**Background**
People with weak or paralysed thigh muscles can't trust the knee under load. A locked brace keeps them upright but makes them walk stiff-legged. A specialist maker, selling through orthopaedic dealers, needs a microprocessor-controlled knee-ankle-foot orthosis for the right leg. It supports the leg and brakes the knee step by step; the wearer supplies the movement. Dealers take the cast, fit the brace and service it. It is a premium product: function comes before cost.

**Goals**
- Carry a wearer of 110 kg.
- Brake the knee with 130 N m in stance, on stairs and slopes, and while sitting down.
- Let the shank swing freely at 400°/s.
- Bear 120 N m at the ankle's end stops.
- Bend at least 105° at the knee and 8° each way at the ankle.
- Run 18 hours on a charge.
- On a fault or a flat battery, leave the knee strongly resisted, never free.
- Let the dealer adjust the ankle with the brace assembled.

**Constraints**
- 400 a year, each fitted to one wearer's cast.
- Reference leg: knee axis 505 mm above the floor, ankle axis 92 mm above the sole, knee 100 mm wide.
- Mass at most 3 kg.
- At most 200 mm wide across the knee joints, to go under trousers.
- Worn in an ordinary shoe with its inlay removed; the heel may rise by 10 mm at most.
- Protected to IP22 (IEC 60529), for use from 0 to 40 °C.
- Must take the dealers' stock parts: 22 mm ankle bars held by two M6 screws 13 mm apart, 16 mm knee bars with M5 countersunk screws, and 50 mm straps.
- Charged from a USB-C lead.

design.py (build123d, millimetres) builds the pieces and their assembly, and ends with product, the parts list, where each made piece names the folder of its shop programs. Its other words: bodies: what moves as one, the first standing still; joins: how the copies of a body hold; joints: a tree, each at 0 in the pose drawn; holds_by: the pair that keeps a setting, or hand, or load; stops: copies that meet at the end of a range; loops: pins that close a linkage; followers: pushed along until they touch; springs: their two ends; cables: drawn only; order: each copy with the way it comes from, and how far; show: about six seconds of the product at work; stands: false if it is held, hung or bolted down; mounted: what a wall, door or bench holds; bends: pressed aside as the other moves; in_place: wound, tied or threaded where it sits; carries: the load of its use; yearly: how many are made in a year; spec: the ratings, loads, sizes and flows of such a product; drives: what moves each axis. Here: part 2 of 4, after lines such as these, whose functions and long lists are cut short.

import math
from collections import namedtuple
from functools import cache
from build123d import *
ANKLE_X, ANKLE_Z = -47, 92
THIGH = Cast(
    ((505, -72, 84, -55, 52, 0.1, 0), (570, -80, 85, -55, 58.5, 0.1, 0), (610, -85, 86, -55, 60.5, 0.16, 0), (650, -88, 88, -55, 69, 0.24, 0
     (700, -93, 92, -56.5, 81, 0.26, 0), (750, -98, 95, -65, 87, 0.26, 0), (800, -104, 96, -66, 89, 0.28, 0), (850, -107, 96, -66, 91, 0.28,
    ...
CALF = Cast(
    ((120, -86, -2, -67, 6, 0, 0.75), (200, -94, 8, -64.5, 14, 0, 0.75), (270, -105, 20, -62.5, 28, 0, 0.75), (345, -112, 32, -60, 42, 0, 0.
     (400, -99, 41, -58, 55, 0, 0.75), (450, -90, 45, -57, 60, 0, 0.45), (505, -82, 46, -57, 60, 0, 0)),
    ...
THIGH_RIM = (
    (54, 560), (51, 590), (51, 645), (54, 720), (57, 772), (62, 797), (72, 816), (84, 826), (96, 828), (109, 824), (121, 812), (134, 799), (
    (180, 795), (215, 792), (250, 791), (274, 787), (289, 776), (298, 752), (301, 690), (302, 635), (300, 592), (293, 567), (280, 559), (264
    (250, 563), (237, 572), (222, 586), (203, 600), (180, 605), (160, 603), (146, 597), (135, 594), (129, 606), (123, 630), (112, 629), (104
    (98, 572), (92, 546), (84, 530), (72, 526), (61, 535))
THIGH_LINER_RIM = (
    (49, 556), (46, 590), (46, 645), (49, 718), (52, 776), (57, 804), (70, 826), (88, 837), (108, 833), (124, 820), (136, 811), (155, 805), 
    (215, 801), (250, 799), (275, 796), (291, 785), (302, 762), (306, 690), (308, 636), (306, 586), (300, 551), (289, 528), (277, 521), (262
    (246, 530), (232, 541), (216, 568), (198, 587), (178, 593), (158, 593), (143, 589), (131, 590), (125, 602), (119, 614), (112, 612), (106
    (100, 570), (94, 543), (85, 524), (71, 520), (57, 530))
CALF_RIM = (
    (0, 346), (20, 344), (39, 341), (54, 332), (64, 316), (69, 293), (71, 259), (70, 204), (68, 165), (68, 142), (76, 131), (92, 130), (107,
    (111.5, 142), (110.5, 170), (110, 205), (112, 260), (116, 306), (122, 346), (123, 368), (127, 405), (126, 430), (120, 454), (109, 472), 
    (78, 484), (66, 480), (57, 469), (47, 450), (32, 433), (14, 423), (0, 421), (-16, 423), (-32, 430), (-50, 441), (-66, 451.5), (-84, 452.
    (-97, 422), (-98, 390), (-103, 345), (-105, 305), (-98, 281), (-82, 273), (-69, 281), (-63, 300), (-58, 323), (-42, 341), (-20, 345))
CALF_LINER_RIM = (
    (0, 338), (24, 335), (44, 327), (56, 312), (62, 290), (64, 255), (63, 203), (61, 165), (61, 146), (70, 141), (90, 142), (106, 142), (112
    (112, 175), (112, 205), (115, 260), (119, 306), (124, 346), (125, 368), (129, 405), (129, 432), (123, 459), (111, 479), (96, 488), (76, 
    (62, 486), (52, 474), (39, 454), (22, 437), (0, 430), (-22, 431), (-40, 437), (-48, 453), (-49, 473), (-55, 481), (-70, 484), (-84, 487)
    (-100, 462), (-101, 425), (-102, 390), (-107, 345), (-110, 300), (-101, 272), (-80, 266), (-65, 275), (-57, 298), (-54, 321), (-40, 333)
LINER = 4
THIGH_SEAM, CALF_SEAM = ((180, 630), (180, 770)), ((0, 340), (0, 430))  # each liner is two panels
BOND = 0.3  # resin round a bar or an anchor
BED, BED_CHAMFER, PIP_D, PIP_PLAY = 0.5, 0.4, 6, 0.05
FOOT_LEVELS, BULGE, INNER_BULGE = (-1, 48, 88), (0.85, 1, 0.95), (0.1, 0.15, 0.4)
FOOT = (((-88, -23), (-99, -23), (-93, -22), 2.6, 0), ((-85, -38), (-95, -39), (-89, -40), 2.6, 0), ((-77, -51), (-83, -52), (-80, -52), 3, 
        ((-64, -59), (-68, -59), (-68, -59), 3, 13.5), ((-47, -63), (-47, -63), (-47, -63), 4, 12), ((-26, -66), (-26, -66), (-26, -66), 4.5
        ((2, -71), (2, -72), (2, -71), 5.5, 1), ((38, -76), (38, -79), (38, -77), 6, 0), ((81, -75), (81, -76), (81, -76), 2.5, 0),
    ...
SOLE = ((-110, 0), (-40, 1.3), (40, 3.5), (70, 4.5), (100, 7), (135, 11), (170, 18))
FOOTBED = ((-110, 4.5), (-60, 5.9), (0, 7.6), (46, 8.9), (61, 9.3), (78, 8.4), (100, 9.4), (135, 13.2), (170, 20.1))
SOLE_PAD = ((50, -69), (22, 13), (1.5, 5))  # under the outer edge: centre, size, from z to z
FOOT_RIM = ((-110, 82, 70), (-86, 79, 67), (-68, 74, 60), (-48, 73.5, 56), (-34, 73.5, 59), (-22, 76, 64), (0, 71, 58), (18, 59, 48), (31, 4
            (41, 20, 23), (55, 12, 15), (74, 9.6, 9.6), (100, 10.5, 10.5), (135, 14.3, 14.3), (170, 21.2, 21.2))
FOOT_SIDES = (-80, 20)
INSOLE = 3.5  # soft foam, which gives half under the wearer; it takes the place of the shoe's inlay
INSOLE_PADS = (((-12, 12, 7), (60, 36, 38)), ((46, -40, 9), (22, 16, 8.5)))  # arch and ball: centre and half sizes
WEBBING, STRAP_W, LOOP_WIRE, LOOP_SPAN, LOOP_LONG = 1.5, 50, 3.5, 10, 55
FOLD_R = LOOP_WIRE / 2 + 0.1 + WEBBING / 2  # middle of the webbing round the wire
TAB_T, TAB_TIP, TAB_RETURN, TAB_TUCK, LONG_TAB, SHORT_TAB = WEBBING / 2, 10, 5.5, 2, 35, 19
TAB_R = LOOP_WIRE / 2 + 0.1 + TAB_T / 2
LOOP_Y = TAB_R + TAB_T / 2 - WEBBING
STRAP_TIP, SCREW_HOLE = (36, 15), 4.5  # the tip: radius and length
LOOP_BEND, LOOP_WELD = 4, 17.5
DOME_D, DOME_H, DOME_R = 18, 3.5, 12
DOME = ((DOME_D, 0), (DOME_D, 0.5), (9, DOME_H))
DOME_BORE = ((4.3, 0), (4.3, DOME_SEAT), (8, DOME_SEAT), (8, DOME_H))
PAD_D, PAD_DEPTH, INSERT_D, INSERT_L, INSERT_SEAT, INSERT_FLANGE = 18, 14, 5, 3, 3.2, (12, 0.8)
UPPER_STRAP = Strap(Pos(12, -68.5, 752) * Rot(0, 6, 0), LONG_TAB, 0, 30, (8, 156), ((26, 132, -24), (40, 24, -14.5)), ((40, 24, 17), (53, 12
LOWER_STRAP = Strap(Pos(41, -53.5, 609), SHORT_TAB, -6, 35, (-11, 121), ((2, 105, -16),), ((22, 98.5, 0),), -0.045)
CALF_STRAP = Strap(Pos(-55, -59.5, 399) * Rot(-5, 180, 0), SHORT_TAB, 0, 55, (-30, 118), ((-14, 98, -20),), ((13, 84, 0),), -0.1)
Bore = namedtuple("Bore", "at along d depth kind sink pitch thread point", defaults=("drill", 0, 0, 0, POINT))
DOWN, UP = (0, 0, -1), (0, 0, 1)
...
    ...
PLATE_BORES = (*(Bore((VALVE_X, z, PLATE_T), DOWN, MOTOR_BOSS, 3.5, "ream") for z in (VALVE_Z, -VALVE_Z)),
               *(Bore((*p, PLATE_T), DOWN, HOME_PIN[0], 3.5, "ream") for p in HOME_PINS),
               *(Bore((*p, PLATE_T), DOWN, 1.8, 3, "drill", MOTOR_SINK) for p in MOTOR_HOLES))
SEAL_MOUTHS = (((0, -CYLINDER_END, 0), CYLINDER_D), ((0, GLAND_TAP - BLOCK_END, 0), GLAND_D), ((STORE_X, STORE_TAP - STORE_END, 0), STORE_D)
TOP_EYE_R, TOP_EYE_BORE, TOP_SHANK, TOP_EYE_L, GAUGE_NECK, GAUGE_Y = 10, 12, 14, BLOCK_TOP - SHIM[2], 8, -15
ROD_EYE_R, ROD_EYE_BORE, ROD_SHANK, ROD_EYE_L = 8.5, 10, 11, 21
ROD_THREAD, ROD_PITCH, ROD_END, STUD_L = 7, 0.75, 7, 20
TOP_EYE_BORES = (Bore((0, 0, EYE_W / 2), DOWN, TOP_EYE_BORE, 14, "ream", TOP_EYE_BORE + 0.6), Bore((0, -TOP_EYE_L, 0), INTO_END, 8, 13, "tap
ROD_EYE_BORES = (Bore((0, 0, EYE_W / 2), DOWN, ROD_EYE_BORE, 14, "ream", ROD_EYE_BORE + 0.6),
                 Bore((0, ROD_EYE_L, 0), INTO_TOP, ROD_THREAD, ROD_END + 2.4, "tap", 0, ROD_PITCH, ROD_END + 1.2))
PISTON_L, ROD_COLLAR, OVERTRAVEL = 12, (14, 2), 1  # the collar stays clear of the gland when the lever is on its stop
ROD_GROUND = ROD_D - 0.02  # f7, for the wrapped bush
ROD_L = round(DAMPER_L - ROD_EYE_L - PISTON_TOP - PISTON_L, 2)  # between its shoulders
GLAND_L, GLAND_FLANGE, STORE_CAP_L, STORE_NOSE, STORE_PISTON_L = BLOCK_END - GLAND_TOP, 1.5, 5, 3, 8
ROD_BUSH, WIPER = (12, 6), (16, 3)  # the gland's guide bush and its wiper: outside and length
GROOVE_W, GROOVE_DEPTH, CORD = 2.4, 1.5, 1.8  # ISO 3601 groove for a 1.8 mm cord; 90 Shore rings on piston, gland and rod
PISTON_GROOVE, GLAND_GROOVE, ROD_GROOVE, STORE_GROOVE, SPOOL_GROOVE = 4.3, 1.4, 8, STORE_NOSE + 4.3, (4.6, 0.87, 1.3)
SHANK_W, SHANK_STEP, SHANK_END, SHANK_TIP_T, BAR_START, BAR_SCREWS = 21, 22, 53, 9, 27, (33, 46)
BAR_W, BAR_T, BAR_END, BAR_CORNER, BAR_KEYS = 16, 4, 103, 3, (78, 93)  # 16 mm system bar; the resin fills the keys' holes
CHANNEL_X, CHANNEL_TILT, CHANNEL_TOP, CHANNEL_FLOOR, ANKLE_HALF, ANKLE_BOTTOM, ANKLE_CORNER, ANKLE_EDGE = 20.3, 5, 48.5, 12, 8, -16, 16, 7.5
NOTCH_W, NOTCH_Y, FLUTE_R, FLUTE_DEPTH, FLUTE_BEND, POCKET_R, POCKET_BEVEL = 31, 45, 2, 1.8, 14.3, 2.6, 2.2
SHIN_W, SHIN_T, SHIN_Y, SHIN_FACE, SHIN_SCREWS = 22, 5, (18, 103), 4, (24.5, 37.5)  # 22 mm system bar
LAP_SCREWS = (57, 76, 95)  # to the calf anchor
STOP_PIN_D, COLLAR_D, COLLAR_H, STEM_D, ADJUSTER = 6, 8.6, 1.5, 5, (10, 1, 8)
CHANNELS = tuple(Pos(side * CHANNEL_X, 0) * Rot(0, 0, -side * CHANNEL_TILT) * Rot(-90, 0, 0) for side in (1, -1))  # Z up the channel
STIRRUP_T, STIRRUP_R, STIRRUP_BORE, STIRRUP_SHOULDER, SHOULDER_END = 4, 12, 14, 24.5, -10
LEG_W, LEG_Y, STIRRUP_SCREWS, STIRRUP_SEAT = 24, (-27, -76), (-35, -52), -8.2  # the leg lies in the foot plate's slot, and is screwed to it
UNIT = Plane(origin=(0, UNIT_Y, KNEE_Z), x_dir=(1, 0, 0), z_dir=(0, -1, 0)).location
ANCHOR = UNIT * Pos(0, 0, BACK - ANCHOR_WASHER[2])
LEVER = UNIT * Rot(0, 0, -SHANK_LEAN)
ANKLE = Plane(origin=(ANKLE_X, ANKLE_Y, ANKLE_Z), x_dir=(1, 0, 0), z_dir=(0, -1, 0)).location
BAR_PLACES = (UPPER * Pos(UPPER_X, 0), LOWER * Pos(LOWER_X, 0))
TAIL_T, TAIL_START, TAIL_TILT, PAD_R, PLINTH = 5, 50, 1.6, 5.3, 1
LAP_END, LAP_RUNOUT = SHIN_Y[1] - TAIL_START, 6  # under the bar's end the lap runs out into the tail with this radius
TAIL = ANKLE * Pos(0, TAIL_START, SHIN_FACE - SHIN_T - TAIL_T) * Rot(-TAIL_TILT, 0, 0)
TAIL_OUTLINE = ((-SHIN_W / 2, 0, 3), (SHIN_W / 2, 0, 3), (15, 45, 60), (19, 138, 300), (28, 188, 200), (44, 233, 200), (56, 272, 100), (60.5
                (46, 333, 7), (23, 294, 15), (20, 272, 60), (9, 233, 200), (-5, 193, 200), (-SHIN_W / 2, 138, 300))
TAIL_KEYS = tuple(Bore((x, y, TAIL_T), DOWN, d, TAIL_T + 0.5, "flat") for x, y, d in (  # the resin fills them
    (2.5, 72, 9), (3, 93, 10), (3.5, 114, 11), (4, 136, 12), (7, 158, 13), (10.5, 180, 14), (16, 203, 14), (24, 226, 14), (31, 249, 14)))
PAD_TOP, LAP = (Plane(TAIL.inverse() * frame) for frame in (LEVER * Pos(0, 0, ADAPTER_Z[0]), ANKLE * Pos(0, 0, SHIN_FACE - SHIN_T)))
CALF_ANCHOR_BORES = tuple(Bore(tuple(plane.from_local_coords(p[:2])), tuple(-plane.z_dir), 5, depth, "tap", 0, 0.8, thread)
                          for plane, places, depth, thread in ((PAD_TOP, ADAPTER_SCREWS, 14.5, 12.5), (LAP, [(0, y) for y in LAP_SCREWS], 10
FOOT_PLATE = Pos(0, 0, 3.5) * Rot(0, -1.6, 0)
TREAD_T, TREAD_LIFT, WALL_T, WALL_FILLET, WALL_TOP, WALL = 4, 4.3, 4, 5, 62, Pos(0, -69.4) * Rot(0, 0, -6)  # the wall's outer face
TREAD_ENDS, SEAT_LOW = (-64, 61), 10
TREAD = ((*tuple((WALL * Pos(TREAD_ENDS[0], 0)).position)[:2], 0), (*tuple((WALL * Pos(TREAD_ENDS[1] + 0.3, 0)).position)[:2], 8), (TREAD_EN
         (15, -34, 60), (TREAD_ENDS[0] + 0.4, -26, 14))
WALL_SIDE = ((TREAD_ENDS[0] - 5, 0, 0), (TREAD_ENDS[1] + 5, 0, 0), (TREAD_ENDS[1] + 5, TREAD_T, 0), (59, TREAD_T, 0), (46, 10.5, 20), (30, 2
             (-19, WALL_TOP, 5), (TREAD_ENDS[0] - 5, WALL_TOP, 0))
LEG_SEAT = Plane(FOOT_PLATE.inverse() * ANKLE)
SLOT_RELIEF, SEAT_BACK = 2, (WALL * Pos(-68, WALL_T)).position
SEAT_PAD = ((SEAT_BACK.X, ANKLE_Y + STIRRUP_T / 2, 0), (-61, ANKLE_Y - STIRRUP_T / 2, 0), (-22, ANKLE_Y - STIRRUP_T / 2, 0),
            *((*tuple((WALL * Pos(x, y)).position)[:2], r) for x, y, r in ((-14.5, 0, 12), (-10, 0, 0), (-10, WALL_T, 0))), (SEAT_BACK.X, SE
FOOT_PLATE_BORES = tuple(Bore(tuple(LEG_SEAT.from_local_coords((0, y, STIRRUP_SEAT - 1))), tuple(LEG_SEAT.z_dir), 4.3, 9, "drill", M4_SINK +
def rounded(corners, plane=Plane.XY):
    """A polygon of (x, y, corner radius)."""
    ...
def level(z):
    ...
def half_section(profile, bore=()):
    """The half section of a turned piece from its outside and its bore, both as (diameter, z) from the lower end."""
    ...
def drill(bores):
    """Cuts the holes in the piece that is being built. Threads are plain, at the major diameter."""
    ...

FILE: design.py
def grooved(d, z, depth=GROOVE_DEPTH, width=GROOVE_W, play=0):
    """A groove from z in a turned profile; a negative depth in a bore."""
    return (d - play, z), (d - 2 * depth, z), (d - 2 * depth, z + width), (d - play, z + width)


def inset(points, by, closed=False):
    """The points of a line that runs clockwise, each moved inward."""
    points, moved = [Vector(*p) for p in points], []
    for k, p in enumerate(points):
        a, b = (points[k - 1], points[(k + 1) % len(points)]) if closed else (points[max(k - 1, 0)], points[min(k + 1, len(points) - 1)])
        along = ((p - a).normalized() if p != a else Vector()) + ((b - p).normalized() if p != b else Vector())
        moved.append(p + Vector(along.Y, -along.X).normalized() * (by[k] if isinstance(by, list) else by))
    return moved


# ================================================================ the leg's cast
def between(rows, z):
    """The sizes at height z, on smooth curves through the rows."""
    k = min(max(sum(r[0] <= z for r in rows) - 1, 0), len(rows) - 2)
    before, a, b, after = rows[max(k - 1, 0)], rows[k], rows[k + 1], rows[min(k + 2, len(rows) - 1)]
    h = b[0] - a[0]
    t = (z - a[0]) / h
    return [(1 + 2 * t) * (1 - t) ** 2 * a[i] + t * t * (3 - 2 * t) * b[i]
            + h * t * (1 - t) * ((1 - t) * (b[i] - before[i]) / (b[0] - before[0]) - t * (after[i] - a[i]) / (after[0] - a[0])) for i in range(1, len(a))]


@cache
def on_cast(cast, turn, z, out=0):
    """The point of the cast at that turn and height, out mm clear of the plain outside."""
    rear, front, outer, inner, skew, hollow = between(cast.rows, z)

    def plain(angle):
        c, s = math.cos(math.radians(angle)), math.sin(math.radians(angle))
        r = (abs(c) ** cast.fullness + abs(s) ** cast.fullness) ** (-1 / cast.fullness) * (1 - hollow * (max(c, 0) * min(s, 0)) ** 2)
        return Vector((front + rear + (front - rear) * r * c) / 2, (inner + outer - (inner - outer) * r * (s + skew * c * (1 - c) / 2)) / 2, z)

    along = (plain(turn + 1) - plain(turn - 1)).normalized()
    return plain(turn) + Vector(-along.Y, along.X) * out


def swell(cast, turn, z):
    """How far the beads stand above the plain outside there."""
    here, heights = tuple(on_cast(cast, turn, z)), []
    for bead in cast.beads:
        line, near = [(tuple(on_cast(cast, *p[:2])), p[2:]) for p in bead.line], []
        for (a, first), (b, last) in zip(line, line[1:]):
            t = min(max(sum((h - p) * (q - p) for h, p, q in zip(here, a, b)) / math.dist(a, b) ** 2, 0), 1)
            near.append((math.dist(here, [p + (q - p) * t for p, q in zip(a, b)]), *(p + (q - p) * t for p, q in zip(first, last))))
        gap, height, crown = min(near)
        t = min(max(1 - (gap - crown) / bead.blend, 0), 1)
        heights.append(height * t * t * (3 - 2 * t))
    return sum(h ** 4 for h in heights) ** 0.25


@cache
def cast_solid(cast, out, beads=False, past=0):
    """The cast as a solid, out mm clear of the plain outside. Its seam lies in the shell's opening."""
    low, high = cast.rows[0][0] - past, cast.rows[-1][0] + past
    levels, points = (46, 48) if beads else (14, 24)
    first = 0 if cast is THIGH else 180
    sections = []
    for z in (low + (high - low) * k / (levels - 1) for k in range(levels)):
        turns = [first + 360 * k / points for k in range(points)]
        ring = [on_cast(cast, t, z, out + (swell(cast, t, z) if beads else 0)) for t in turns]
        sections.append(Wire([Edge.make_spline(ring, periodic=True, parameters=list(range(points + 1)))]))
    return Solid.make_loft(sections)


def trimmed(sleeve, cast, rim, depth=16):
    """What lies within the rim, a closed line of (turn, z); the cut is square to the cast."""
    steps = [0.0]
    for a, b in zip(rim, rim[1:] + rim[:1]):
        steps.append(steps[-1] + (on_cast(cast, *a) - on_cast(cast, *b)).length)
    lines = [Edge.make_spline([on_cast(cast, *p, out) for p in rim], periodic=True, parameters=steps).geom_adaptor() for out in (-depth, 24)]
    ends = [*steps[:-2:2], steps[-1]]
    knife = Shell([Face.make_surface_from_curves(*(Edge.make_spline([Vector(line.Value(a + (b - a) * k / 8)) for k in range(9)], parameters=list(range(9))) for line in lines))
                   for a, b in zip(ends, ends[1:])])
    parts = [s for side in sleeve.split(knife, Keep.BOTH) if side for s in (side if isinstance(side, list) else side.solids())]
    return min(parts, key=lambda s: s.bounding_box().size.Z)


def loop_place(strap):
    """The loop's bar in the tab's fold, with X toward its other bar."""
    return Rot(0, 0, strap.tab_turn) * Pos(strap.tab, LOOP_Y) * Rot(0, 0, strap.loop_turn - strap.tab_turn)


def strap_screws(strap):
    """Where the tab's and the strap's screws stand on the shell, with Z outward."""
    x, y = strap.fixed
    return strap.frame * Rot(0, 0, strap.tab_turn) * Rot(90, 0, 0), strap.frame * Pos(x, y - WEBBING / 2, strap_middle(strap, y)) * Rot(-90, 0, 0)


def add_strap_pads(*straps):
    for place, tip in (pair for s in straps for pair in zip(strap_screws(s), (TAB_TIP, STRAP_TIP[0]))):
        extrude(place * Pos(tip - TAB_TIP, 0) * Face(Wire.make_circle(tip + 1.5)), 14, mode=Mode.SUBTRACT)
        extrude(place * Face(Wire.make_circle(PAD_D / 2)), -PAD_DEPTH)
        extrude(place * Face(Wire.make_circle(INSERT_D / 2)), -INSERT_SEAT, mode=Mode.SUBTRACT)
        extrude(place * Pos(0, 0, -INSERT_SEAT) * Face(Wire.make_circle(INSERT_FLANGE[0] / 2 + 0.25)), -PAD_DEPTH, mode=Mode.SUBTRACT)


def follower_seat(frame):
    """Room for the hinge's shank, and a closed socket for its bar."""
    half = SHANK_W / 2 + 0.5
    extrude(rounded(((-half, 0, 0), (half, 0, 0), (half, SHANK_END + 0.3, 0), (-half, SHANK_END + 0.3, 0)), Plane(frame).offset(-6)), 25, mode=Mode.SUBTRACT)
    extrude(Plane(frame).offset(-0.05) * widened(rounded(bar_outline(BAR_W, 0, BAR_END))), BAR_T + BOND, mode=Mode.SUBTRACT)


def widened(outline, by=BOND):
    with BuildSketch() as sketch:
        add(outline)
        offset(amount=by)
    return sketch.sketch


@cache
def make_thigh_shell():
    with BuildPart() as shell:
        add(cast_solid(THIGH, 0, beads=True))
        extrude(rounded(((-56, 0, 0), (64, 0, 0), (64, 188, 30), (-56, 188, 35)), Plane(UNIT).offset(BACK - 0.2)), 20, mode=Mode.SUBTRACT)  # flat under the unit
        extrude(strap_screws(LOWER_STRAP)[0] * widened(tab_outline(SHORT_TAB, SHORT_TAB), 1.5), 14, mode=Mode.SUBTRACT)  # flat under the tab
        add_strap_pads(UPPER_STRAP, LOWER_STRAP)
        add(cast_solid(THIGH, -THIGH.wall, past=2), mode=Mode.SUBTRACT)
        add(trimmed(shell.solid(), THIGH, THIGH_RIM), mode=Mode.REPLACE)
        add(ANCHOR * thigh_anchor_seat(), mode=Mode.SUBTRACT)
        drill(Bore(tuple((UNIT * Pos(*p, BACK)).position), (0, 1, 0), ANCHOR_WASHER[1] + 2 * BOND, 5, "flat") for p, _ in MOUNTS)
        follower_seat(BAR_PLACES[0])
    return shell.part


@cache
def make_calf_shell():
    seat = Plane(LEVER).offset(ADAPTER_Z[0] - 0.2)
    with BuildPart() as shell:
        add(cast_solid(CALF, 0, beads=True))
        extrude(seat * widened(rounded(ADAPTER), PLINTH), -20, taper=-6)  # the plinth, which the adapter shuts in
        extrude(seat * widened(rounded(ADAPTER), PLINTH), 10, mode=Mode.SUBTRACT)
        add_strap_pads(CALF_STRAP)
        add(cast_solid(CALF, -CALF.wall, past=2), mode=Mode.SUBTRACT)
        add(trimmed(shell.solid(), CALF, CALF_RIM), mode=Mode.REPLACE)
        extrude(Plane(TAIL) * widened(pad_outline(), BED), 25, mode=Mode.SUBTRACT)
        for frame, top, outline, holes in ((TAIL, TAIL_T, TAIL_OUTLINE, [b.at[:2] for b in TAIL_KEYS]),
                                           (ANKLE, SHIN_FACE, bar_outline(SHIN_W, 0, SHIN_Y[1] + BOND), [(0, y) for y in LAP_SCREWS])):
            pocket = Plane(frame).offset(top + BED - BED_CHAMFER) * widened(rounded(outline))
            extrude(pocket, -14, mode=Mode.SUBTRACT)
            extrude(pocket, BED_CHAMFER, taper=45, mode=Mode.SUBTRACT)
            with BuildSketch(Plane(frame).offset(top + PIP_PLAY)):
                with Locations(*((Vector(a) + Vector(b)) / 2 for a, b in zip(holes, holes[1:]))):
                    Circle(PIP_D / 2)
            extrude(amount=BED)
        follower_seat(BAR_PLACES[1])
        half, top = NOTCH_W / 2 - 0.3, CHANNEL_TOP + 1.5  # the strut ends between the ankle's channels
        extrude(rounded(((-45, 0, 0), (45, 0, 0), (45, top, 0), (half, top, 1), (half, NOTCH_Y + 0.2, 3), (-half, NOTCH_Y + 0.2, 3), (-half, top, 1), (-45, top, 0)),
                        Plane(ANKLE)), 25, both=True, mode=Mode.SUBTRACT)
        extrude(Plane(ANKLE * CHANNELS[0]) * Face(Wire.make_circle(ADJUSTER[0] / 2 + 1)), 125, mode=Mode.SUBTRACT)  # the front spring's way out
    return shell.part


@cache
def liner(cast, rim):
    with BuildPart() as pad:
        add(cast_solid(cast, -cast.wall))
        add(cast_solid(cast, -cast.wall - LINER, past=2), mode=Mode.SUBTRACT)
        add(trimmed(pad.solid(), cast, rim), mode=Mode.REPLACE)
    return pad.part


def liner_seam(cast):
    """The plane in which a liner's two panels meet; it looks toward the other leg."""
    low, high = (on_cast(cast, *p) for p in (THIGH_SEAM if cast is THIGH else CALF_SEAM))
    return Plane(origin=low, x_dir=(1, 0, 0), z_dir=(0, high.Z - low.Z, low.Y - high.Y))


def panel(cast, rim, side):
    with BuildPart() as pad:
        add(liner(cast, rim))
        split(bisect_by=liner_seam(cast), keep=side)
    return pad.part

def make_outer_thigh_liner():
    return panel(THIGH, THIGH_LINER_RIM, Keep.BOTTOM)


def make_inner_thigh_liner():
    return panel(THIGH, THIGH_LINER_RIM, Keep.TOP)


def make_outer_calf_liner():
    return panel(CALF, CALF_LINER_RIM, Keep.BOTTOM)


def make_inner_calf_liner():
    return panel(CALF, CALF_LINER_RIM, Keep.TOP)


def footprint(k, inside=0, gap=0):
    """The foot's outline at its k-th level; with inside, that of the room within the wall."""
    points = [(row[k][0], row[k][1] - row[4] * (INNER_BULGE if inside else BULGE)[k], FOOT_LEVELS[k] + inside * (k == 2)) for row in FOOT]
    points = inset(points, [-inside * (row[3] + gap) for row in FOOT], closed=True)
    return Face(Wire([Edge.make_spline(points, periodic=True, parameters=list(range(len(FOOT) + 1)))]))


def side_view(curve, to, y, lift=0):
    """The area between a curve of (x, z) and the height "to", in the plane at y."""
    points = [Vector(x, y, z + lift) for x, z in curve]
    ends = [points[-1], Vector(points[-1].X, y, to), Vector(points[0].X, y, to), points[0]]
    fine = [Vector(x, y, between(curve, x)[0] + lift) for x in range(curve[0][0], curve[-1][0] + 1, 7)]
    return Face(Wire([Edge.make_spline(fine, parameters=[p.X for p in fine]), *(Edge.make_line(a, b) for a, b in zip(ends, ends[1:]))]))


def under(curve, lift=0):
    """All that lies below a curve of the foot's side view."""
    return Solid.extrude(side_view(curve, -30, -110, lift), (0, 160, 0))


def leg_slot(play):
    """The section of the slot for the stirrup's leg, with the reliefs along its walls, in the ankle's frame."""
    with BuildSketch(Plane.XZ) as section:
        with Locations((0, -STIRRUP_T / 2)):
            Rectangle(LEG_W + 2 * play, 10, align=(Align.CENTER, Align.MIN))
            with GridLocations(LEG_W + 2 * (play - SLOT_RELIEF), 0, 2, 1):
                Circle(SLOT_RELIEF)
    return section.sketch


def make_foot_plate():
    with BuildPart() as part:
        section = ((0, 0, 0), (60, 0, 0), (60, TREAD_T, 0), (WALL_T, TREAD_T, WALL_FILLET), (WALL_T, WALL_TOP, 0), (0, WALL_TOP, 0))
        extrude(WALL * rounded(section, Plane.YZ), 80, both=True)
        extrude(rounded(TREAD), WALL_TOP, mode=Mode.INTERSECT)
        extrude(rounded(SEAT_PAD, level(SEAT_LOW)), WALL_TOP - SEAT_LOW)
        extrude(rounded(WALL_SIDE, Plane.XZ), 90, mode=Mode.INTERSECT)
        extrude(LEG_SEAT * leg_slot(RUN), ANKLE_Z, mode=Mode.SUBTRACT)
        drill(FOOT_PLATE_BORES)
    return part.part


def foot_plate_seat():
    """Open to the inside, and high enough for the plate to come in over the sole."""
    with BuildPart() as seat:
        extrude(level(-0.05) * widened(rounded(TREAD)), 2 * WALL_TOP)
        extrude(level(SEAT_LOW - BOND) * widened(rounded((*SEAT_PAD[:-1], (SEAT_BACK.X, SEAT_BACK.Y + WALL_T, 0)))), WALL_TOP)
        raised = [(x, z + TREAD_LIFT + BOND if z else -1, r) for x, z, r in WALL_SIDE]
        extrude(rounded(raised, Plane.XZ), 90, mode=Mode.INTERSECT)
    return seat.part


@cache
def make_foot_shell():
    with BuildPart() as room:
        loft([footprint(k, inside=1) for k in range(3)])
        add(under(FOOTBED), mode=Mode.SUBTRACT)
    with BuildPart() as shell:
        loft([footprint(k) for k in range(3)])
        add(under(SOLE), mode=Mode.SUBTRACT)
        centre, size, (low, high) = SOLE_PAD
        with BuildSketch(level(low)):
            with Locations(centre):
                SlotOverall(*size)
        extrude(amount=high - low)
        add(room.part, mode=Mode.SUBTRACT)
        loft([side_view([(row[0], row[k + 1]) for row in FOOT_RIM], 110, y) for k, y in enumerate(FOOT_SIDES)], ruled=True, mode=Mode.SUBTRACT)
        add(FOOT_PLATE * foot_plate_seat(), mode=Mode.SUBTRACT)
        extrude(Plane(ANKLE).offset(STIRRUP_T / 2 + 0.05) * widened(stirrup_outline()), -15, mode=Mode.SUBTRACT)
    return shell.part


def make_insole():
    with BuildPart() as insole:
        add(under(FOOTBED, INSOLE))
        for centre, half in INSOLE_PADS:
            rings = [Pos(*centre[:2], centre[2] + half[2] * math.sin(a) - 4) * Face(Wire([Edge.make_ellipse(half[0] * math.cos(a), half[1] * math.cos(a))]))
                     for a in (0, 0.35, 0.7, 1.05, 1.4)]
            loft(rings)
        add(under(FOOTBED), mode=Mode.SUBTRACT)
        extrude(footprint(0, inside=1, gap=0.3), 50, dir=UP, mode=Mode.INTERSECT)
        with BuildSketch(Plane(WALL)):  # clear of the fillet of the plate's wall
            RectangleRounded(2 * TREAD_ENDS[1] + 16, 2 * (WALL_T + WALL_FILLET), 5)
        extrude(amount=50, mode=Mode.SUBTRACT)
    return insole.part


# ================================================================ straps
def belt(circles, aside=0):
    """The straight runs of a band that passes the circles (x, y, radius: + turns left), aside mm to the right of its middle."""
    runs = []
    for (xa, ya, ra), (xb, yb, rb) in zip(circles, circles[1:]):
        way = math.atan2(yb - ya, xb - xa) - math.asin((rb - ra) / math.hypot(xb - xa, yb - ya))
        right = Vector(math.sin(way), -math.cos(way))
        runs.append((Vector(xa, ya) + right * (ra + aside), Vector(xb, yb) + right * (rb + aside)))
    return runs


def belt_edges(circles, aside=0):
    runs = belt(circles, aside)
    return [Edge.make_line(*run) for run in runs] + [Edge.make_tangent_arc(a[1], a[1] - a[0], b[0]) for a, b in zip(runs, runs[1:])]


def band_section(circles, thickness=WEBBING, aside=0):
    sides = (aside + thickness / 2, aside - thickness / 2)
    right, left = (belt(circles, side) for side in sides)
    return Face(Wire([*(edge for side in sides for edge in belt_edges(circles, side)), Edge.make_line(right[0][0], left[0][0]), Edge.make_line(right[-1][1], left[-1][1])]))


def strap_circles(strap):
    bar = (loop_place(strap) * Pos(LOOP_SPAN, 0)).position
    return ((strap.fixed[0] - TAB_TIP, strap.fixed[1], 0), *strap.way, (bar.X, bar.Y, FOLD_R), *strap.back)


def strap_middle(strap, y):
    """The height of the strap's middle line at y."""
    return -strap.fall * (y - (loop_place(strap) * Pos(LOOP_SPAN, 0)).position.Y)


def strap_piece(strap):
    circles = strap_circles(strap)
    runs = belt(circles)
    with BuildPart() as band:
        extrude(band_section(circles), 70, both=True)
        edges = [(y, strap_middle(strap, y) + side * STRAP_W / 2, 0) for y, side in ((-20, -1), (180, -1), (180, 1), (-20, 1))]
        extrude(rounded(edges, Plane.YZ), 100, both=True, mode=Mode.INTERSECT)
        for end, further in (runs[0], runs[-1][::-1]):  # rounded tips
            along = (further - end).normalized()
            with BuildSketch(Plane(origin=(end.X, end.Y, strap_middle(strap, end.Y)), x_dir=along, z_dir=(along.Y, -along.X, 0))):
                Rectangle(2 * STRAP_TIP[1], 2 * STRAP_W)
                with Locations((STRAP_TIP[0] + 0.3, 0)):
                    Circle(STRAP_TIP[0], mode=Mode.SUBTRACT)
            extrude(amount=WEBBING / 2 + 0.1, both=True, mode=Mode.SUBTRACT)
        with Locations(strap.frame.inverse() * strap_screws(strap)[1]):
            Cylinder(SCREW_HOLE / 2, 4 * WEBBING, mode=Mode.SUBTRACT)
    return band.part


def make_upper_strap():
    return strap_piece(UPPER_STRAP)


def make_lower_strap():
    return strap_piece(LOWER_STRAP)


def make_calf_strap():
    return strap_piece(CALF_STRAP)


def tab_circles(length):
    """The tab is folded round the loop, and its screw goes through both layers."""
    outer, inner = TAB_T / 2 - WEBBING, 0.02 - TAB_T / 2
    return (-TAB_TIP - 1, outer, 0), (length, LOOP_Y, TAB_R), (length - TAB_RETURN, inner + TAB_TUCK, -TAB_TUCK), (-TAB_TIP - 1, inner, 0)


def tab_outline(length, end):
    """The tab seen from outside: a round tip at its screw, and the strap's width from the fold to that end."""
    wide = length - TAB_RETURN - 0.2
    lean = math.atan2(STRAP_W / 2, wide) + math.acos(TAB_TIP / math.hypot(STRAP_W / 2, wide))
    x, y = TAB_TIP * math.cos(lean), TAB_TIP * math.sin(lean)
    with BuildSketch() as outline:
        with BuildLine():
            ThreePointArc((x, y), (-TAB_TIP, 0), (x, -y))
            Polyline((x, y), (wide, STRAP_W / 2), (end, STRAP_W / 2), (end, -STRAP_W / 2), (wide, -STRAP_W / 2), (x, -y))
        make_face()
        Circle(SCREW_HOLE / 2, mode=Mode.SUBTRACT)
    return outline.sketch


def tab_piece(length):
    with BuildPart() as tab:
        extrude(band_section(tab_circles(length), TAB_T), STRAP_W, both=True)
        extrude(Plane.XZ * tab_outline(length, length + 10), 10, both=True, mode=Mode.INTERSECT)
    return tab.part


def make_long_tab():
    return tab_piece(LONG_TAB)


def make_short_tab():
    return tab_piece(SHORT_TAB)


def make_loop():
    half = LOOP_LONG / 2
    with BuildPart() as loop:
        with BuildLine(Plane.XZ) as wire:
            FilletPolyline((0, half), (LOOP_SPAN, half), (LOOP_SPAN, -half), (0, -half), radius=LOOP_BEND, close=True)
        with BuildSketch(Plane(origin=wire.wire() @ 0, z_dir=wire.wire() % 0)):
            Circle(LOOP_WIRE / 2)
        sweep(path=wire.wire())
    return loop.part


def make_dome_washer():
    with BuildPart() as washer:
        with BuildSketch(Plane.XZ):
            with BuildLine():
                foot, rim, crown = ((d / 2, z) for d, z in DOME)
                Polyline(crown, *((d / 2, z) for d, z in reversed(DOME_BORE)), foot, rim)
                RadiusArc(crown, rim, DOME_R)
            make_face()
        revolve(axis=Axis.Z)
    return washer.part


# ================================================================ knee unit: housing and cover
def girth(z, wall=0):
    """The unit's outline at height z; with wall, that of the room within."""
    t = max(z - TRAY, 0) / (FACE - TRAY)
    part, slope = 0.08 * t + 0.92 * t ** ROUNDING, (0.08 + 0.92 * ROUNDING * t ** (ROUNDING - 1)) / (FACE - TRAY)
    points = [(a[0] + (b[0] - a[0]) * part, a[1] + (b[1] - a[1]) * part, z) for a, b in GIRTH]
    points = inset(points, [wall * math.hypot(1, slope * math.dist(a, b)) for a, b in GIRTH])
    steps = [0.0]
    for (a, _), (b, _) in zip(GIRTH, GIRTH[1:]):
        steps.append(steps[-1] + math.dist(a, b))
    corner = (points[0].X, -40, z)
    return Face(Wire([Edge.make_spline(points, parameters=steps), Edge.make_line(points[-1], corner), Edge.make_line(corner, points[0])]))


@cache
def unit_skin(low, wall=0):
    """The unit's outer body from height low: rounded sides, a flat face and its facets."""
    top = FACE - wall
    with BuildPart() as skin:
        loft([girth(low + (top - low) * k / 7, wall) for k in range(8)])
        for crease, falls, slope in FACETS:
            split(bisect_by=Plane(origin=(*crease, FACE), z_dir=Vector(slope, 0, 1).rotate(Axis.Z, falls)).offset(-wall), keep=Keep.BOTTOM)
    return skin.part


def make_outer_housing():
    with BuildPart() as housing:
        add(unit_skin(SEAM))
        extrude(rounded(OUTER_EDGE), 30, both=True, mode=Mode.INTERSECT)
        extrude(rounded(COVER_EDGE), 30, both=True, mode=Mode.SUBTRACT)
        for outline, floor in OUTER_POCKETS:
            extrude(rounded(outline, level(floor)), -40, mode=Mode.SUBTRACT)
        drill(OUTER_BORES)
    return housing.part


def make_inner_housing():
    with BuildPart() as housing:
        side = Pos(0, 0, BACK + BACK_CHAMFER - SEAM) * girth(SEAM)
        loft([Pos(0, 0, BACK - SEAM) * girth(SEAM, BACK_CHAMFER), side, girth(SEAM)], ruled=True)
        extrude(rounded(INNER_EDGE), 30, both=True, mode=Mode.INTERSECT)
        extrude(rounded(COVER_EDGE, level(TRAY)), 20, mode=Mode.SUBTRACT)
        extrude(rounded(INNER_POCKET, level(FLOOR)), 20, mode=Mode.SUBTRACT)
        with BuildSketch(level(TRAY)):
            with Locations((max(widest[0] for widest, _ in GIRTH) - GATE_LIP, GATE_AT[1])):
                Circle(GATE_RELIEF[0] / 2, align=(Align.MAX, Align.CENTER))
        extrude(amount=-GATE_RELIEF[1], mode=Mode.SUBTRACT)
        for places, d, top in (([(0, 0)], WASHER_D, -CHEEK), ([MOUNTS[2][0]], BOSS_D, SEAM), (POSTS, POST_D, SEAM), (SENSOR_POSTS, SENSOR_POST_D, SENSOR_Z)):
            with BuildSketch(level(FLOOR)):
                with Locations(*places):
                    Circle(d / 2)
            extrude(amount=top - FLOOR)
        drill(INNER_BORES)
    return housing.part


FRONT = Plane(origin=(0, STRIP_Y, STRIP_Z), x_dir=(0, 1, 0), z_dir=(1, 0, 0))  # looks at the cover's front, x up the strip
KEYS = tuple(Pos(STRIP_APEX - STRIP_R, STRIP_Y, STRIP_Z) * Rot(0, 0, side * KEY_TILT) * Pos(STRIP_R, 0) * Plane.YZ.location for side in (1, -1))


def strip_bow(out):
    """All within the bow that the strip lies on, out mm before its back."""
    return Solid.make_cylinder(STRIP_R + out, 40, Plane(origin=(STRIP_APEX - STRIP_R, STRIP_Y, -20), x_dir=(-1, 0, 0)))


def strip_outline(grow=0):
    low, high, half = STRIP_ENDS[0] - grow, STRIP_ENDS[1] + grow, STRIP_W / 2 + grow
    return rounded(((low, -half, 1), (high, -half, half - 0.1), (high, half, half - 0.1), (low, half, 1)))


def front_recess(outline, out):
    with BuildPart() as recess:
        extrude(FRONT.offset(50) * outline, 20)
        add(strip_bow(out), mode=Mode.SUBTRACT)
    return recess.part


def cover_limit():
    """The side of the seam that belongs to the cover, with its draft."""
    with BuildSketch(level(FACE + 5)) as edge:
        add(rounded(COVER_EDGE))
        offset(amount=-COVER_GAP / 2)
    with BuildPart() as limit:
        extrude(edge.sketch, FACE + 5 - TRAY, dir=DOWN, taper=COVER_DRAFT)
    return limit.part


def cover_windows():
    """For the keys, the lamps and the charging socket."""
    with BuildSketch(FRONT.offset(47)) as windows:
        with Locations((KEY_OFFSET, 0), (-KEY_OFFSET, 0)):
            SlotOverall(*(size + 2 * KEY_WEB for size in KEY_SIZE))
        with Locations(((LAMPS[0] + LAMPS[-1]) / 2, 0)):
            Rectangle(LAMPS[0] - LAMPS[-1] + LAMP_W + 0.6, GUIDE_T + 0.4)
        with Locations((PORT_Y - STRIP_Y, 0)):
            RectangleRounded(*PORT_SIZE, 2)
        with Locations((PORT_Y - STRIP_Y + TETHER_AT[0], TETHER_AT[1])):
            Circle(TETHER_HOLE / 2)
    return windows.sketch


FLAP_PLACE, FLAP_FACE = Pos(PORT_X, PORT_Y, STRIP_Z) * Plane.YZ.location, Plane(Rot(0, -PORT_TILT, 0))


def flap_outline():
    with BuildSketch() as outline:
        with Locations((2, 0)):
            RectangleRounded(*FLAP_SIZE, 2.5)
        with Locations((4, FLAP_SIZE[1] / 2 - 1)):
            RectangleRounded(17, 4, 1.5)  # a lip for the fingernail
    return outline.sketch


@cache
def make_front_cover():
    with BuildSketch() as key_rims:
        with Locations((KEY_OFFSET, 0), (-KEY_OFFSET, 0)):
            SlotOverall(KEY_SIZE[0] + 2 * KEY_RIM + 0.4, KEY_SIZE[1] + 2 * KEY_RIM + 0.4)
    with BuildPart() as bosses:
        for place in POSTS:
            with BuildSketch(level(SEAM + MAIN_T)):
                with Locations(place):
                    Circle(COVER_BOSS_D / 2)
            extrude(amount=FACE - SEAM, taper=-0.6)
        add(unit_skin(TRAY - 1, COVER_WALL / 2), mode=Mode.INTERSECT)
        drill(Bore((*place, SEAM + MAIN_T), UP, COVER_PILOT, 9, "flat") for place in POSTS)
    with BuildPart() as cover:
        add(unit_skin(TRAY))
        add(unit_skin(TRAY - 1, COVER_WALL), mode=Mode.SUBTRACT)
        add(cover_limit(), mode=Mode.INTERSECT)
        add(bosses.part)
        add(front_recess(strip_outline(STRIP_PLAY), 0), mode=Mode.SUBTRACT)
        add(front_recess(key_rims.sketch, -KEY_SEAT), mode=Mode.SUBTRACT)
        extrude(FLAP_PLACE * (FLAP_FACE * widened(flap_outline(), FLAP_SEAM)), 10, dir=(1, 0, 0), mode=Mode.SUBTRACT)
        extrude(cover_windows(), 20, mode=Mode.SUBTRACT)
    return cover.part


def strip_holes():
    with BuildSketch() as holes:
        with Locations((KEY_OFFSET, 0), (-KEY_OFFSET, 0)):
            SlotOverall(KEY_SIZE[0] + 0.5, KEY_SIZE[1] + 0.4)
        with Locations(*((y, 0) for y in LAMPS)):
            Rectangle(LAMP_W + 0.5, GUIDE_T + 0.4)
    return holes.sketch


def make_control_strip():
    with BuildPart() as strip:
        extrude(FRONT.offset(50) * strip_outline(), 20)
        add(strip_bow(STRIP_T), mode=Mode.INTERSECT)
        add(strip_bow(0), mode=Mode.SUBTRACT)
        extrude(FRONT.offset(50) * strip_holes(), 20, mode=Mode.SUBTRACT)
    return strip.part


def make_key():
    with BuildPart() as key:
        with BuildSketch():
            SlotOverall(*KEY_SIZE)
        extrude(amount=KEY_H)
        fillet(key.edges().group_by(Axis.Z)[-1], 0.5)
        with BuildSketch():
            SlotOverall(KEY_SIZE[0] + 2 * KEY_RIM, KEY_SIZE[1] + 2 * KEY_RIM)
        extrude(amount=-KEY_RIM_T)
        with BuildSketch(level(-KEY_RIM_T)):
            Circle(PLUNGER_D / 2)
        extrude(amount=-PLUNGER_L + KEY_RIM_T)
    return key.part


def make_light_guide():
    with BuildPart() as guide:
        with BuildSketch():
            with Locations((0, (LAMPS[0] + LAMPS[-1]) / 2)):
                Rectangle(GUIDE_BAR, LAMPS[0] - LAMPS[-1] + LAMP_W, align=(Align.MAX, Align.CENTER))
            with Locations(*((0, y) for y in LAMPS)):
                Rectangle(STRIP_T + GUIDE_BACK, LAMP_W, align=(Align.MIN, Align.CENTER))
        extrude(amount=GUIDE_T)
    return guide.part


def make_charging_flap():
    with BuildPart() as flap:
        extrude(FLAP_FACE * flap_outline(), FLAP_T, dir=UP)
        with BuildSketch(FLAP_FACE):
            RectangleRounded(PORT_SIZE[0] / math.cos(math.radians(PORT_TILT)) + FLAP_GRIP, PORT_SIZE[1] + FLAP_GRIP, 2)
        extrude(amount=FLAP_PLUG, dir=DOWN)
        root = Vector(*TETHER_AT, TETHER_AT[0] * math.tan(math.radians(PORT_TILT)))
        peg = ((TETHER_D - 0.8, -TETHER_L - 2), (BARB_D, -TETHER_L - 0.4), (BARB_D, -TETHER_L), (TETHER_D, -TETHER_L), (TETHER_D, FLAP_T / 2))
        revolve(Pos(root) * half_section(peg), Axis(root, UP))
    return flap.part


def make_extension_bumper():
    with BuildPart() as bumper:
        with BuildSketch():
            Rectangle(BUMPER_X[1] - BUMPER_X[0], LEDGE_Z - SEAM - 0.5)
        extrude(amount=BUMPER_T)
    return bumper.part


def plate(outline, thickness, bores=(), holes=()):
    with BuildPart() as part:
        with BuildSketch():
            add(rounded(outline))
            if holes:
                with Locations(*holes):
                    Circle(BOARD_HOLE / 2, mode=Mode.SUBTRACT)
        extrude(amount=thickness)
        drill(bores)
    return part.part


def make_main_board():
    return plate(MAIN_BOARD, MAIN_T, holes=POSTS)


def make_servo_board():
    return plate(SERVO_BOARD, SERVO_T, holes=SERVO_SCREWS)


def make_sensor_board():
    return plate(SENSOR_BOARD, SENSOR_T, holes=SENSOR_POSTS)


def band_top(s, length):
    """The height of the band's upper edge, s along its middle from the first of its circles."""
    return BAND_ROOT + (BAND_TIP - BAND_ROOT) * (s + BAND_X) / (length + BAND_X)


def anchor_band(play=0, slide=0):
    """The thigh anchor's rolled band; with play and slide, the room for it, open to the inside."""
    middle = Plane.XZ * Wire(belt_edges(BAND))
    tip = middle @ 1 + middle % 1 * slide
    circles = (*BAND[:-1], (tip.X, tip.Z, 0))
    section = band_section(circles, 3 * ANCHOR_T, 0.05 - ANCHOR_T) if play else band_section(circles, ANCHOR_T)
    with BuildPart() as band:
        extrude(Plane.XZ.offset(play - BAND_LOW) * section, BAND_ROOT - BAND_LOW + 2 * play, dir=(0, 1, 0))
        for s in (middle.length * k / 10 for k in range(12)):
            on = min(s / middle.length, 1)
            with BuildSketch(Plane(origin=middle @ on + middle % on * (s - on * middle.length), x_dir=(0, 1, 0), z_dir=middle % on)):
                with Locations((band_top(s - slide, middle.length) + play, 0)):
                    Rectangle(50, 6 * ANCHOR_T, align=(Align.MIN, Align.CENTER))
        loft(mode=Mode.SUBTRACT)
    return band.part


def thigh_anchor_seat():
    with BuildPart() as seat:
        for along in (DOWN, BAND_WAY):
            extrude(level(0.05) * widened(rounded(THIGH_ANCHOR)), 3 * ANCHOR_T, dir=along)
        split(bisect_by=Plane.YZ.offset(BAND_X))
        add(anchor_band(BOND, BAND_SLIDE))
    return seat.part


def make_thigh_anchor():
    with BuildPart() as anchor:
        extrude(rounded(THIGH_ANCHOR), -ANCHOR_T)
        add(anchor_band())
        drill(THIGH_ANCHOR_BORES)
    return anchor.part

# ================================================================ knee unit: lever, adapter and pins
def lever_bosses():
    with BuildSketch() as bosses:
        Circle(WASHER_D / 2)
        with Locations(EAR):
            Circle(EAR_BOSS_R)
        SlotCenterPoint((EAR[0] / 2, EAR[1] / 2), EAR, BOSS_NECK)
        fillet(bosses.vertices().filter_by(lambda v: EAR[0] + 3 < v.X < -3 and abs(Vector(*EAR).normalized().cross(Vector(v)).Z) > BOSS_NECK / 2 - 0.1), CORNER)
    return bosses.sketch


def make_knee_lever():
    with BuildPart() as lever:
        with BuildSketch() as outline:
            (_, back), (flank, crown) = belt(((*ARM[0][:2], 0), (*EAR, -EAR_R), (0, 0, -HUB_R)))
            Circle(HUB_R)
            with Locations(EAR):
                Circle(EAR_R)
            add(rounded(((crown.X, crown.Y, 0), (flank.X, flank.Y, 0), (back.X, back.Y, 0), *ARM, *NOSE)))
            fillet(outline.vertices().sort_by_distance((*NOSE[-1][:2], 0))[0], CORNER)
        extrude(amount=LEVER_HALF, both=True)
        along = Vector(1, 0).rotate(Axis.Z, RIDGE_TURN)
        across = Plane(origin=(0, RIDGE_Y, LEVER_HALF), x_dir=(0, 1, 0), z_dir=(1, 0, 0))
        with BuildPart(mode=Mode.SUBTRACT):  # the head lies lower than the ridge, but for the bosses round its two pins
            recess = rounded(((-2 * HEAD_RECESS, HEAD_RECESS, 0), (0, -HEAD_RECESS, 0), (40, -HEAD_RECESS, 0), (40, HEAD_RECESS, 0)), across)
            extrude(recess, 45, dir=along, both=True)
            extrude(lever_bosses(), 20, mode=Mode.SUBTRACT)
        for side in (1, -1):
            with BuildSketch(across):
                with Locations((-HEAD_RECESS - RIDGE_W, 0)):
                    RectangleRounded(80, 3 * WAIST_R, WAIST_R, align=(Align.MAX, Align.MIN))
            extrude(amount=35, dir=along * side - Vector(0, 0, ROOF), mode=Mode.SUBTRACT)
        with BuildSketch(level(ARM_BACK)):  # the arm lies on the outer side only
            with Locations((0, SHOULDER_Y)):
                Rectangle(80, 60, align=(Align.CENTER, Align.MAX))
        extrude(amount=-20, mode=Mode.SUBTRACT)
        extrude(rounded(WINDOW), 20, both=True, mode=Mode.SUBTRACT)
        for x, y in ((FORK_X, FORK_Y), FORK_MOUTH):
            fork = ((y, -FORK_HALF, CORNER), (30, -FORK_HALF, 0), (30, FORK_HALF, 0), (y, FORK_HALF, CORNER))
            extrude(rounded(fork, Plane.YZ.offset(x)), -30, mode=Mode.SUBTRACT)
        drill(LEVER_BORES)
    return lever.part


def make_calf_adapter():
    low, top = ADAPTER_Z
    with BuildPart() as adapter:
        extrude(rounded(ADAPTER, level(low)), top - low)
        fillet(adapter.edges().group_by(Axis.Z)[-1], ADAPTER_EDGE)
        with Locations((0, SCOOP_Y, top - SCOOP + SCOOP_R)):  # a dished scoop in the tip
            Sphere(SCOOP_R, rotation=(90, 0, 0), mode=Mode.SUBTRACT)
        start, end, height = ADAPTER_PAD
        with BuildSketch(level(low)):  # the pad under the two screws
            add(rounded(ADAPTER))
            add(rounded(((-14, start, 0), (-14, end + 3, 0), (0, end - 5, 14), (14, end + 3, 0), (14, start, 0))), mode=Mode.INTERSECT)
        extrude(amount=height - low)
        for y, length, d in ((BARREL_Y[0], COLLAR_L, BARREL_D), (BARREL_Y[0], BARREL_Y[0] - BARREL_Y[1], BARREL_WAIST), (BARREL_Y[1] + COLLAR_L, COLLAR_L, BARREL_D)):
            with BuildSketch(Plane.XZ.offset(-y)):
                with Locations((0, SWIVEL_Z)):
                    Circle(d / 2)
                    Rectangle(d, SWIVEL_Z - low, align=(Align.CENTER, Align.MAX))
            extrude(amount=length)
        with Locations(ADAPTER_SCREWS[2]):  # scallop for the third screw
            Cylinder(M5_SINK / 2 + 0.35, 20, align=(Align.CENTER, Align.CENTER, Align.MIN), mode=Mode.SUBTRACT)
        drill(ADAPTER_BORES)
    return adapter.part


def pad_outline():
    """Round the adapter's three screws."""
    return widened(rounded([(*b.at[:2], 0) for b in CALF_ANCHOR_BORES[:3]]), PAD_R)


def make_calf_anchor():
    with BuildPart() as anchor:
        extrude(rounded(TAIL_OUTLINE), TAIL_T)
        with BuildPart():
            extrude(pad_outline(), 25)
            split(bisect_by=PAD_TOP, keep=Keep.BOTTOM)
        with BuildPart():
            extrude(rounded((*TAIL_OUTLINE[:2], (SHIN_W / 2, LAP_END, 0), (-SHIN_W / 2, LAP_END, 0))), 25)
            split(bisect_by=LAP, keep=Keep.BOTTOM)
            with Locations((0, LAP_END, TAIL_T + LAP_RUNOUT)):
                Cylinder(LAP_RUNOUT, 2 * SHIN_W, rotation=(0, 90, 0), mode=Mode.SUBTRACT)
        drill((*CALF_ANCHOR_BORES, *TAIL_KEYS))
    return anchor.part


def turned(profile, bore=(), bores=(), hexagon=None):
    """A piece turned about Z, with further holes and a hexagon socket (across flats, from z, to z)."""
    with BuildPart() as part:
        revolve(half_section(profile, bore), Axis.Z)
        drill(bores)
        if hexagon:
            with BuildSketch(level(hexagon[1])):
                RegularPolygon(hexagon[0] / 2, 6, major_radius=False)
            extrude(amount=hexagon[2] - hexagon[1], mode=Mode.SUBTRACT)
    return part.part


# A turned piece: its outside and its through bore as (diameter, z), holes on and off its axis, its outside threads (d, pitch, from z, to z), its socket.
Turned = namedtuple("Turned", "profile bore bores threads hexagon", defaults=((), (), (), None))


def pin_sizes(d, head, head_h, length, thread, pitch):
    return Turned(((d - 1, -length), (d, 0.5 - length), (d, 0), (head, 0), (head, head_h - 0.3), (head - 0.6, head_h)),
                  bores=(Bore((0, 0, -length), UP, thread, 12, "tap", 0, pitch, 10), Bore((0, 0, head_h), DOWN, CENTRE_D, 2.5)))


def screw_sizes(d, pitch, length, head, head_h, cone=None, **more):
    """A made screw whose head bears on z = 0, with a relief under it. cone: the diameter of the head's flat top."""
    root, relief, (top, fall) = round(d - 1.4 * pitch, 1), max(1.5 * pitch, 1.2), cone or (head - 0.6, 0.3)
    return Turned(((root, -length), (d, (d - root) / 2 - length), (d, -relief), (root, -relief), (root, 0), (head, 0), (head, head_h - fall), (top, head_h)),
                  threads=((d, pitch, -length, -relief),), **more)


def key_socket(flats, top, depth):
    """A hexagon socket, with the drilled hole that its broach needs."""
    return {"bores": (Bore((0, 0, top), DOWN, flats, depth + 0.4),), "hexagon": (flats, top - depth, top)}


def wrench_holes(radius, z, depth, along=DOWN, d=WRENCH_D):
    return tuple(Bore((side * radius, 0, z), along, d, depth) for side in (1, -1))


PIVOT_PIN = pin_sizes(PIN_D - NEEDLE_PIN, PIN_HEAD, HEAD_H, PIN_SEAT - CAP_SEAT, 6, 1)
LEVER_PIN = pin_sizes(ROD_PIN_D - RUN, ROD_PIN_HEAD, ROD_HEAD_H, 2 * ROD_PIN_SEAT, 5, 0.8)
PIVOT_CAP = screw_sizes(6, 1, 8, PIN_HEAD, HEAD_H, bores=wrench_holes(4.3, HEAD_H, 1.2))
LEVER_CAP = screw_sizes(5, 0.8, 8, ROD_PIN_HEAD, ROD_HEAD_H, bores=wrench_holes(3.1, ROD_HEAD_H, 0.8))
SWIVEL_BUSH = Turned(((BUSH_D - 0.6, -BUSH_L), (BUSH_D + PRESS, 0.5 - BUSH_L), (BUSH_D + PRESS, 0), (BUSH_FLANGE[0], 0), BUSH_FLANGE),
                     ((SWIVEL_D + 0.07, -BUSH_L), (SWIVEL_D + 0.07, BUSH_FLANGE[1])))


def notched_pin(sizes):
    head, top = sizes.profile[-2][0], sizes.profile[-1][1]
    with BuildPart() as pin:
        add(turned(sizes.profile, bores=sizes.bores))
        with BuildSketch(level(top)):
            with PolarLocations(head / 2 + NOTCH_IN, 4):
                SlotCenterToCenter(4 * NOTCH_IN, NOTCH_D)
        extrude(amount=-NOTCH_DEPTH, mode=Mode.SUBTRACT)
    return pin.part


def from_sizes(sizes):
    return turned(sizes.profile, sizes.bore, sizes.bores, sizes.hexagon)


def make_pivot_pin():
    return notched_pin(PIVOT_PIN)


def make_lever_pin():
    return notched_pin(LEVER_PIN)


def make_pivot_cap():
    return from_sizes(PIVOT_CAP)


def make_lever_cap():
    return from_sizes(LEVER_CAP)


def make_swivel_bush():
    return from_sizes(SWIVEL_BUSH)


def ring(bore, outside, length):
    with BuildPart() as part:
        with BuildSketch():
            Circle(outside / 2)
            if bore:
                Circle(bore / 2, mode=Mode.SUBTRACT)
        extrude(amount=length)
    return part.part


def make_thrust_washer():
    return ring(WASHER_BORE, WASHER_D, WASHER_T)


# ================================================================ damper
def block_section(valves=True, store=True):
    """The block across its axis, as (X, Z): the barrel with its flats for two plugs, the valve body before it and the accumulator behind it."""
    foot, heel = PLUG_FLAT + 3.5, RELIEF_X - PLUG_FLAT
    with BuildSketch() as section:
        Circle(BARREL_R)
        if valves:
            side = ((PLUG_FLAT, BARREL_R, 0), (foot, VALVE_HALF, BLOCK_FILLET), (VALVE_FRONT, VALVE_HALF, 1.5))
            add(rounded(((-16, 0, 6), (-10.4, 10.3, 0), (-PLUG_FLAT, BARREL_R, 0), *side, *((x, -z, r) for x, z, r in reversed(side)), (heel, -BARREL_R, 0))))
        if store:
            with Locations((STORE_X, 0)):
                Circle(STORE_R)
            fillet(section.vertices().filter_by(lambda v: abs(math.hypot(v.X - STORE_X, v.Y) - STORE_R) < 0.01 and abs(v.Y) > 1), BLOCK_FILLET)
    return section.sketch


def plate_seat(play=0, front=30, half=20, corner=0):
    """The room for the motors' plate round the tower, as (X, Z)."""
    ear, nose, side = (v + play for v in TOWER)
    edge = ((nose, side, 1.5 + play), (ear, side, 2.6 - play), (ear, half, corner), (front, half, corner))
    return rounded((*edge, *((x, -z, r) for x, z, r in reversed(edge))))


def make_damper_block():
    with BuildPart() as block:
        for start, end, section in ((BLOCK_TOP, STORE_START, block_section(store=False)), (STORE_START, VALVE_END, block_section()),
                                    (VALVE_END, BLOCK_END, block_section(False))):
            extrude(Plane.XZ.offset(start) * section, end - start)
        extrude(Plane.XZ.offset(PLATE_SEAT) * plate_seat(), -PLATE_SEAT, mode=Mode.SUBTRACT)
        with Locations((0, -BLOCK_TOP, SERVO_FLAT)):  # flat for the servo board
            Box(30, 2 * (PLATE_SEAT - BLOCK_TOP), 5, align=(Align.CENTER, Align.CENTER, Align.MAX), mode=Mode.SUBTRACT)
        drill(BLOCK_BORES)
        for at, d in SEAL_MOUTHS:
            cone = half_section(((d + 2 * LEAD_IN, 0), (d - 2 * LEAD_IN, 2 * LEAD_IN / math.tan(math.radians(30)))))
            revolve(Plane(origin=at, z_dir=INTO_END) * cone, Axis(at, INTO_END), mode=Mode.SUBTRACT)
    return block.part


def motor_plate_outline():
    with BuildSketch() as outline:
        add(plate_seat(PLATE_PLAY, VALVE_FRONT - 0.5, VALVE_HALF - PLATE_PLAY, 1))
        with Locations(*PLATE_SCREWS):
            Circle(2.9 / 2, mode=Mode.SUBTRACT)
    return outline.sketch


def make_motor_plate():
    with BuildPart() as part:
        extrude(motor_plate_outline(), PLATE_T)
        drill(PLATE_BORES)
        with BuildSketch():
            with Locations(HOME_PINS[1]):
                Rectangle(HOME_PIN[0], HOME_SLOT)
        extrude(amount=PLATE_T, mode=Mode.SUBTRACT)
    return part.part


def eye(radius, shank, bores):
    with BuildPart() as part:
        with BuildSketch() as outline:
            Circle(radius)
            add(rounded(shank))
            fillet(outline.vertices().filter_by(lambda v: abs(math.hypot(v.X, v.Y) - radius) < 0.01 and abs(v.Y) > 1), CORNER + 0.8)
        extrude(amount=EYE_W / 2, both=True)
        drill(bores)
    return part.part


def make_top_eye():
    """Its neck carries the strain gauges that measure the knee moment."""
    side = ((GAUGE_NECK / 2, 0, 0), (GAUGE_NECK / 2, -20, 4), (TOP_SHANK / 2, -24, 2), (TOP_SHANK / 2, -TOP_EYE_L, 0))
    return eye(TOP_EYE_R, (*side, *((-x, y, r) for x, y, r in reversed(side))), TOP_EYE_BORES)


def make_rod_eye():
    half = ROD_SHANK / 2
    return eye(ROD_EYE_R, ((half, 0, 0), (half, ROD_EYE_L, 0), (-half, ROD_EYE_L, 0), (-half, 0, 0)), ROD_EYE_BORES)


def through_thread(d, pitch, z, length, along=UP):
    return Bore((0, 0, z), along, d, length + 4 * pitch, "tap", 0, pitch, length + 2 * pitch)


PLUNGER_PLAY = 0.05
PISTON_D, SPIGOT_D, ROD_ROOT, ROD_RELIEF = CYLINDER_D - PLUNGER_PLAY, GLAND_D - PLUNGER_PLAY, ROD_THREAD - 1, 1.2
PISTON = Turned(((PISTON_D - 1, 0), (PISTON_D, 0.5), *grooved(CYLINDER_D, PISTON_GROOVE, play=PLUNGER_PLAY), (PISTON_D, PISTON_L - 0.5), (PISTON_D - 1, PISTON_L)),
                bores=(ROD_EYE_BORES[1]._replace(at=(0, 0, PISTON_L), along=DOWN), *wrench_holes(6.5, 0, 3, UP, 2.5)))  # blind: no oil passes along the thread
ROD = Turned(((ROD_ROOT, -ROD_END), (ROD_THREAD, 0.5 - ROD_END), (ROD_THREAD, -ROD_RELIEF), (ROD_ROOT, -ROD_RELIEF), (ROD_ROOT, 0), (ROD_COLLAR[0], 0), ROD_COLLAR,
              *grooved(ROD_GROUND, ROD_COLLAR[1], 0.25, OVERTRAVEL)[1:], (ROD_GROUND, ROD_L - 0.6), (ROD_D - 0.4, ROD_L), (ROD_ROOT, ROD_L),
              (ROD_ROOT, ROD_L + ROD_RELIEF), (ROD_THREAD, ROD_L + ROD_RELIEF), (ROD_THREAD, ROD_L + ROD_END - 0.5), (ROD_ROOT, ROD_L + ROD_END)),
             threads=((ROD_THREAD, ROD_PITCH, -ROD_END, -ROD_RELIEF), (ROD_THREAD, ROD_PITCH, ROD_L + ROD_END, ROD_L + ROD_RELIEF)))
GLAND_ROOT, GLAND_END, ROD_CLEAR = GLAND_THREAD - 1.4, GLAND_L + GLAND_FLANGE, ROD_D + 0.15
GLAND = Turned(((SPIGOT_D - 1, 0), (SPIGOT_D, 0.5), *grooved(GLAND_D, GLAND_GROOVE, play=PLUNGER_PLAY), (SPIGOT_D, 8), (GLAND_ROOT, 8), (GLAND_THREAD, 8.7),
                (GLAND_THREAD, GLAND_L - 1.5), (GLAND_ROOT, GLAND_L - 1.5), (GLAND_ROOT, GLAND_L), (2 * BARREL_R, GLAND_L), (2 * BARREL_R, GLAND_END - 0.3),
                (2 * BARREL_R - 0.6, GLAND_END)),
               ((ROD_BUSH[0], 0), ROD_BUSH, (ROD_CLEAR, ROD_BUSH[1]), *grooved(ROD_D, ROD_GROOVE, -GROOVE_DEPTH, play=ROD_D - ROD_CLEAR),
                (ROD_CLEAR, GLAND_END - WIPER[1]), (WIPER[0], GLAND_END - WIPER[1]), (WIPER[0], GLAND_END)),
               wrench_holes(10, GLAND_END, 2.5, DOWN, 2), ((GLAND_THREAD, 1, 8, GLAND_L - 1.5),))
STORE_CAP = Turned(((12.6, 0), (14, 0.7), (14, STORE_CAP_L - 0.7), (12.6, STORE_CAP_L)),
                   bores=(Bore((0, 0, 0), UP, 3.4, STORE_CAP_L + 1), *wrench_holes(4, STORE_CAP_L, 2.5, DOWN, 2.5)), threads=((14, 1, 0, STORE_CAP_L),))  # with a vent
STORE_FLOOR, STORE_PISTON_AT = STORE_END - STORE_CAP_L, STORE_TOP + STORE_RESERVE
STORE_GUIDE = STORE_FLOOR - STORE_TOP - STORE_STROKE
STORE_PISTON = Turned(((4, 0), (5, 0.5), (5, STORE_NOSE), (STORE_D - 0.9, STORE_NOSE), (STORE_D - 0.1, STORE_NOSE + 0.4), *grooved(STORE_D, STORE_GROOVE, play=0.1),
                       (STORE_D - 0.1, STORE_NOSE + STORE_PISTON_L), (8, STORE_NOSE + STORE_PISTON_L), (8, STORE_GUIDE - 0.5), (7, STORE_GUIDE)),
                      bores=(Bore((0, 0, STORE_GUIDE), DOWN, 3, 9, "tap", 0, 0.5, 7.5),))
CHECK_NOSE = round(BALL_DEPTH - BALL_D / 2 - BALL_LIFT, 1)  # stops a check ball short of the side port, and guides the spring
PLUG_SCREW = screw_sizes(CHECK_THREAD, CHECK_PITCH, CHECK_L, *CHECK_HEAD, **key_socket(3, CHECK_HEAD[1], 1.8))
CHECK_PLUG = PLUG_SCREW._replace(profile=((2.4, -CHECK_NOSE), (2.4, PLUG_SCREW.profile[0][1]), *PLUG_SCREW.profile))
RELIEF_STEM = screw_sizes(CHECK_THREAD, CHECK_PITCH, RELIEF_L + RELIEF_HEAD[0], RELIEF_BORE[0] - PLUNGER_PLAY, RELIEF_HEAD[1] - RELIEF_HEAD[0],
                          **key_socket(3, RELIEF_HEAD[1] - RELIEF_HEAD[0], 1.8))
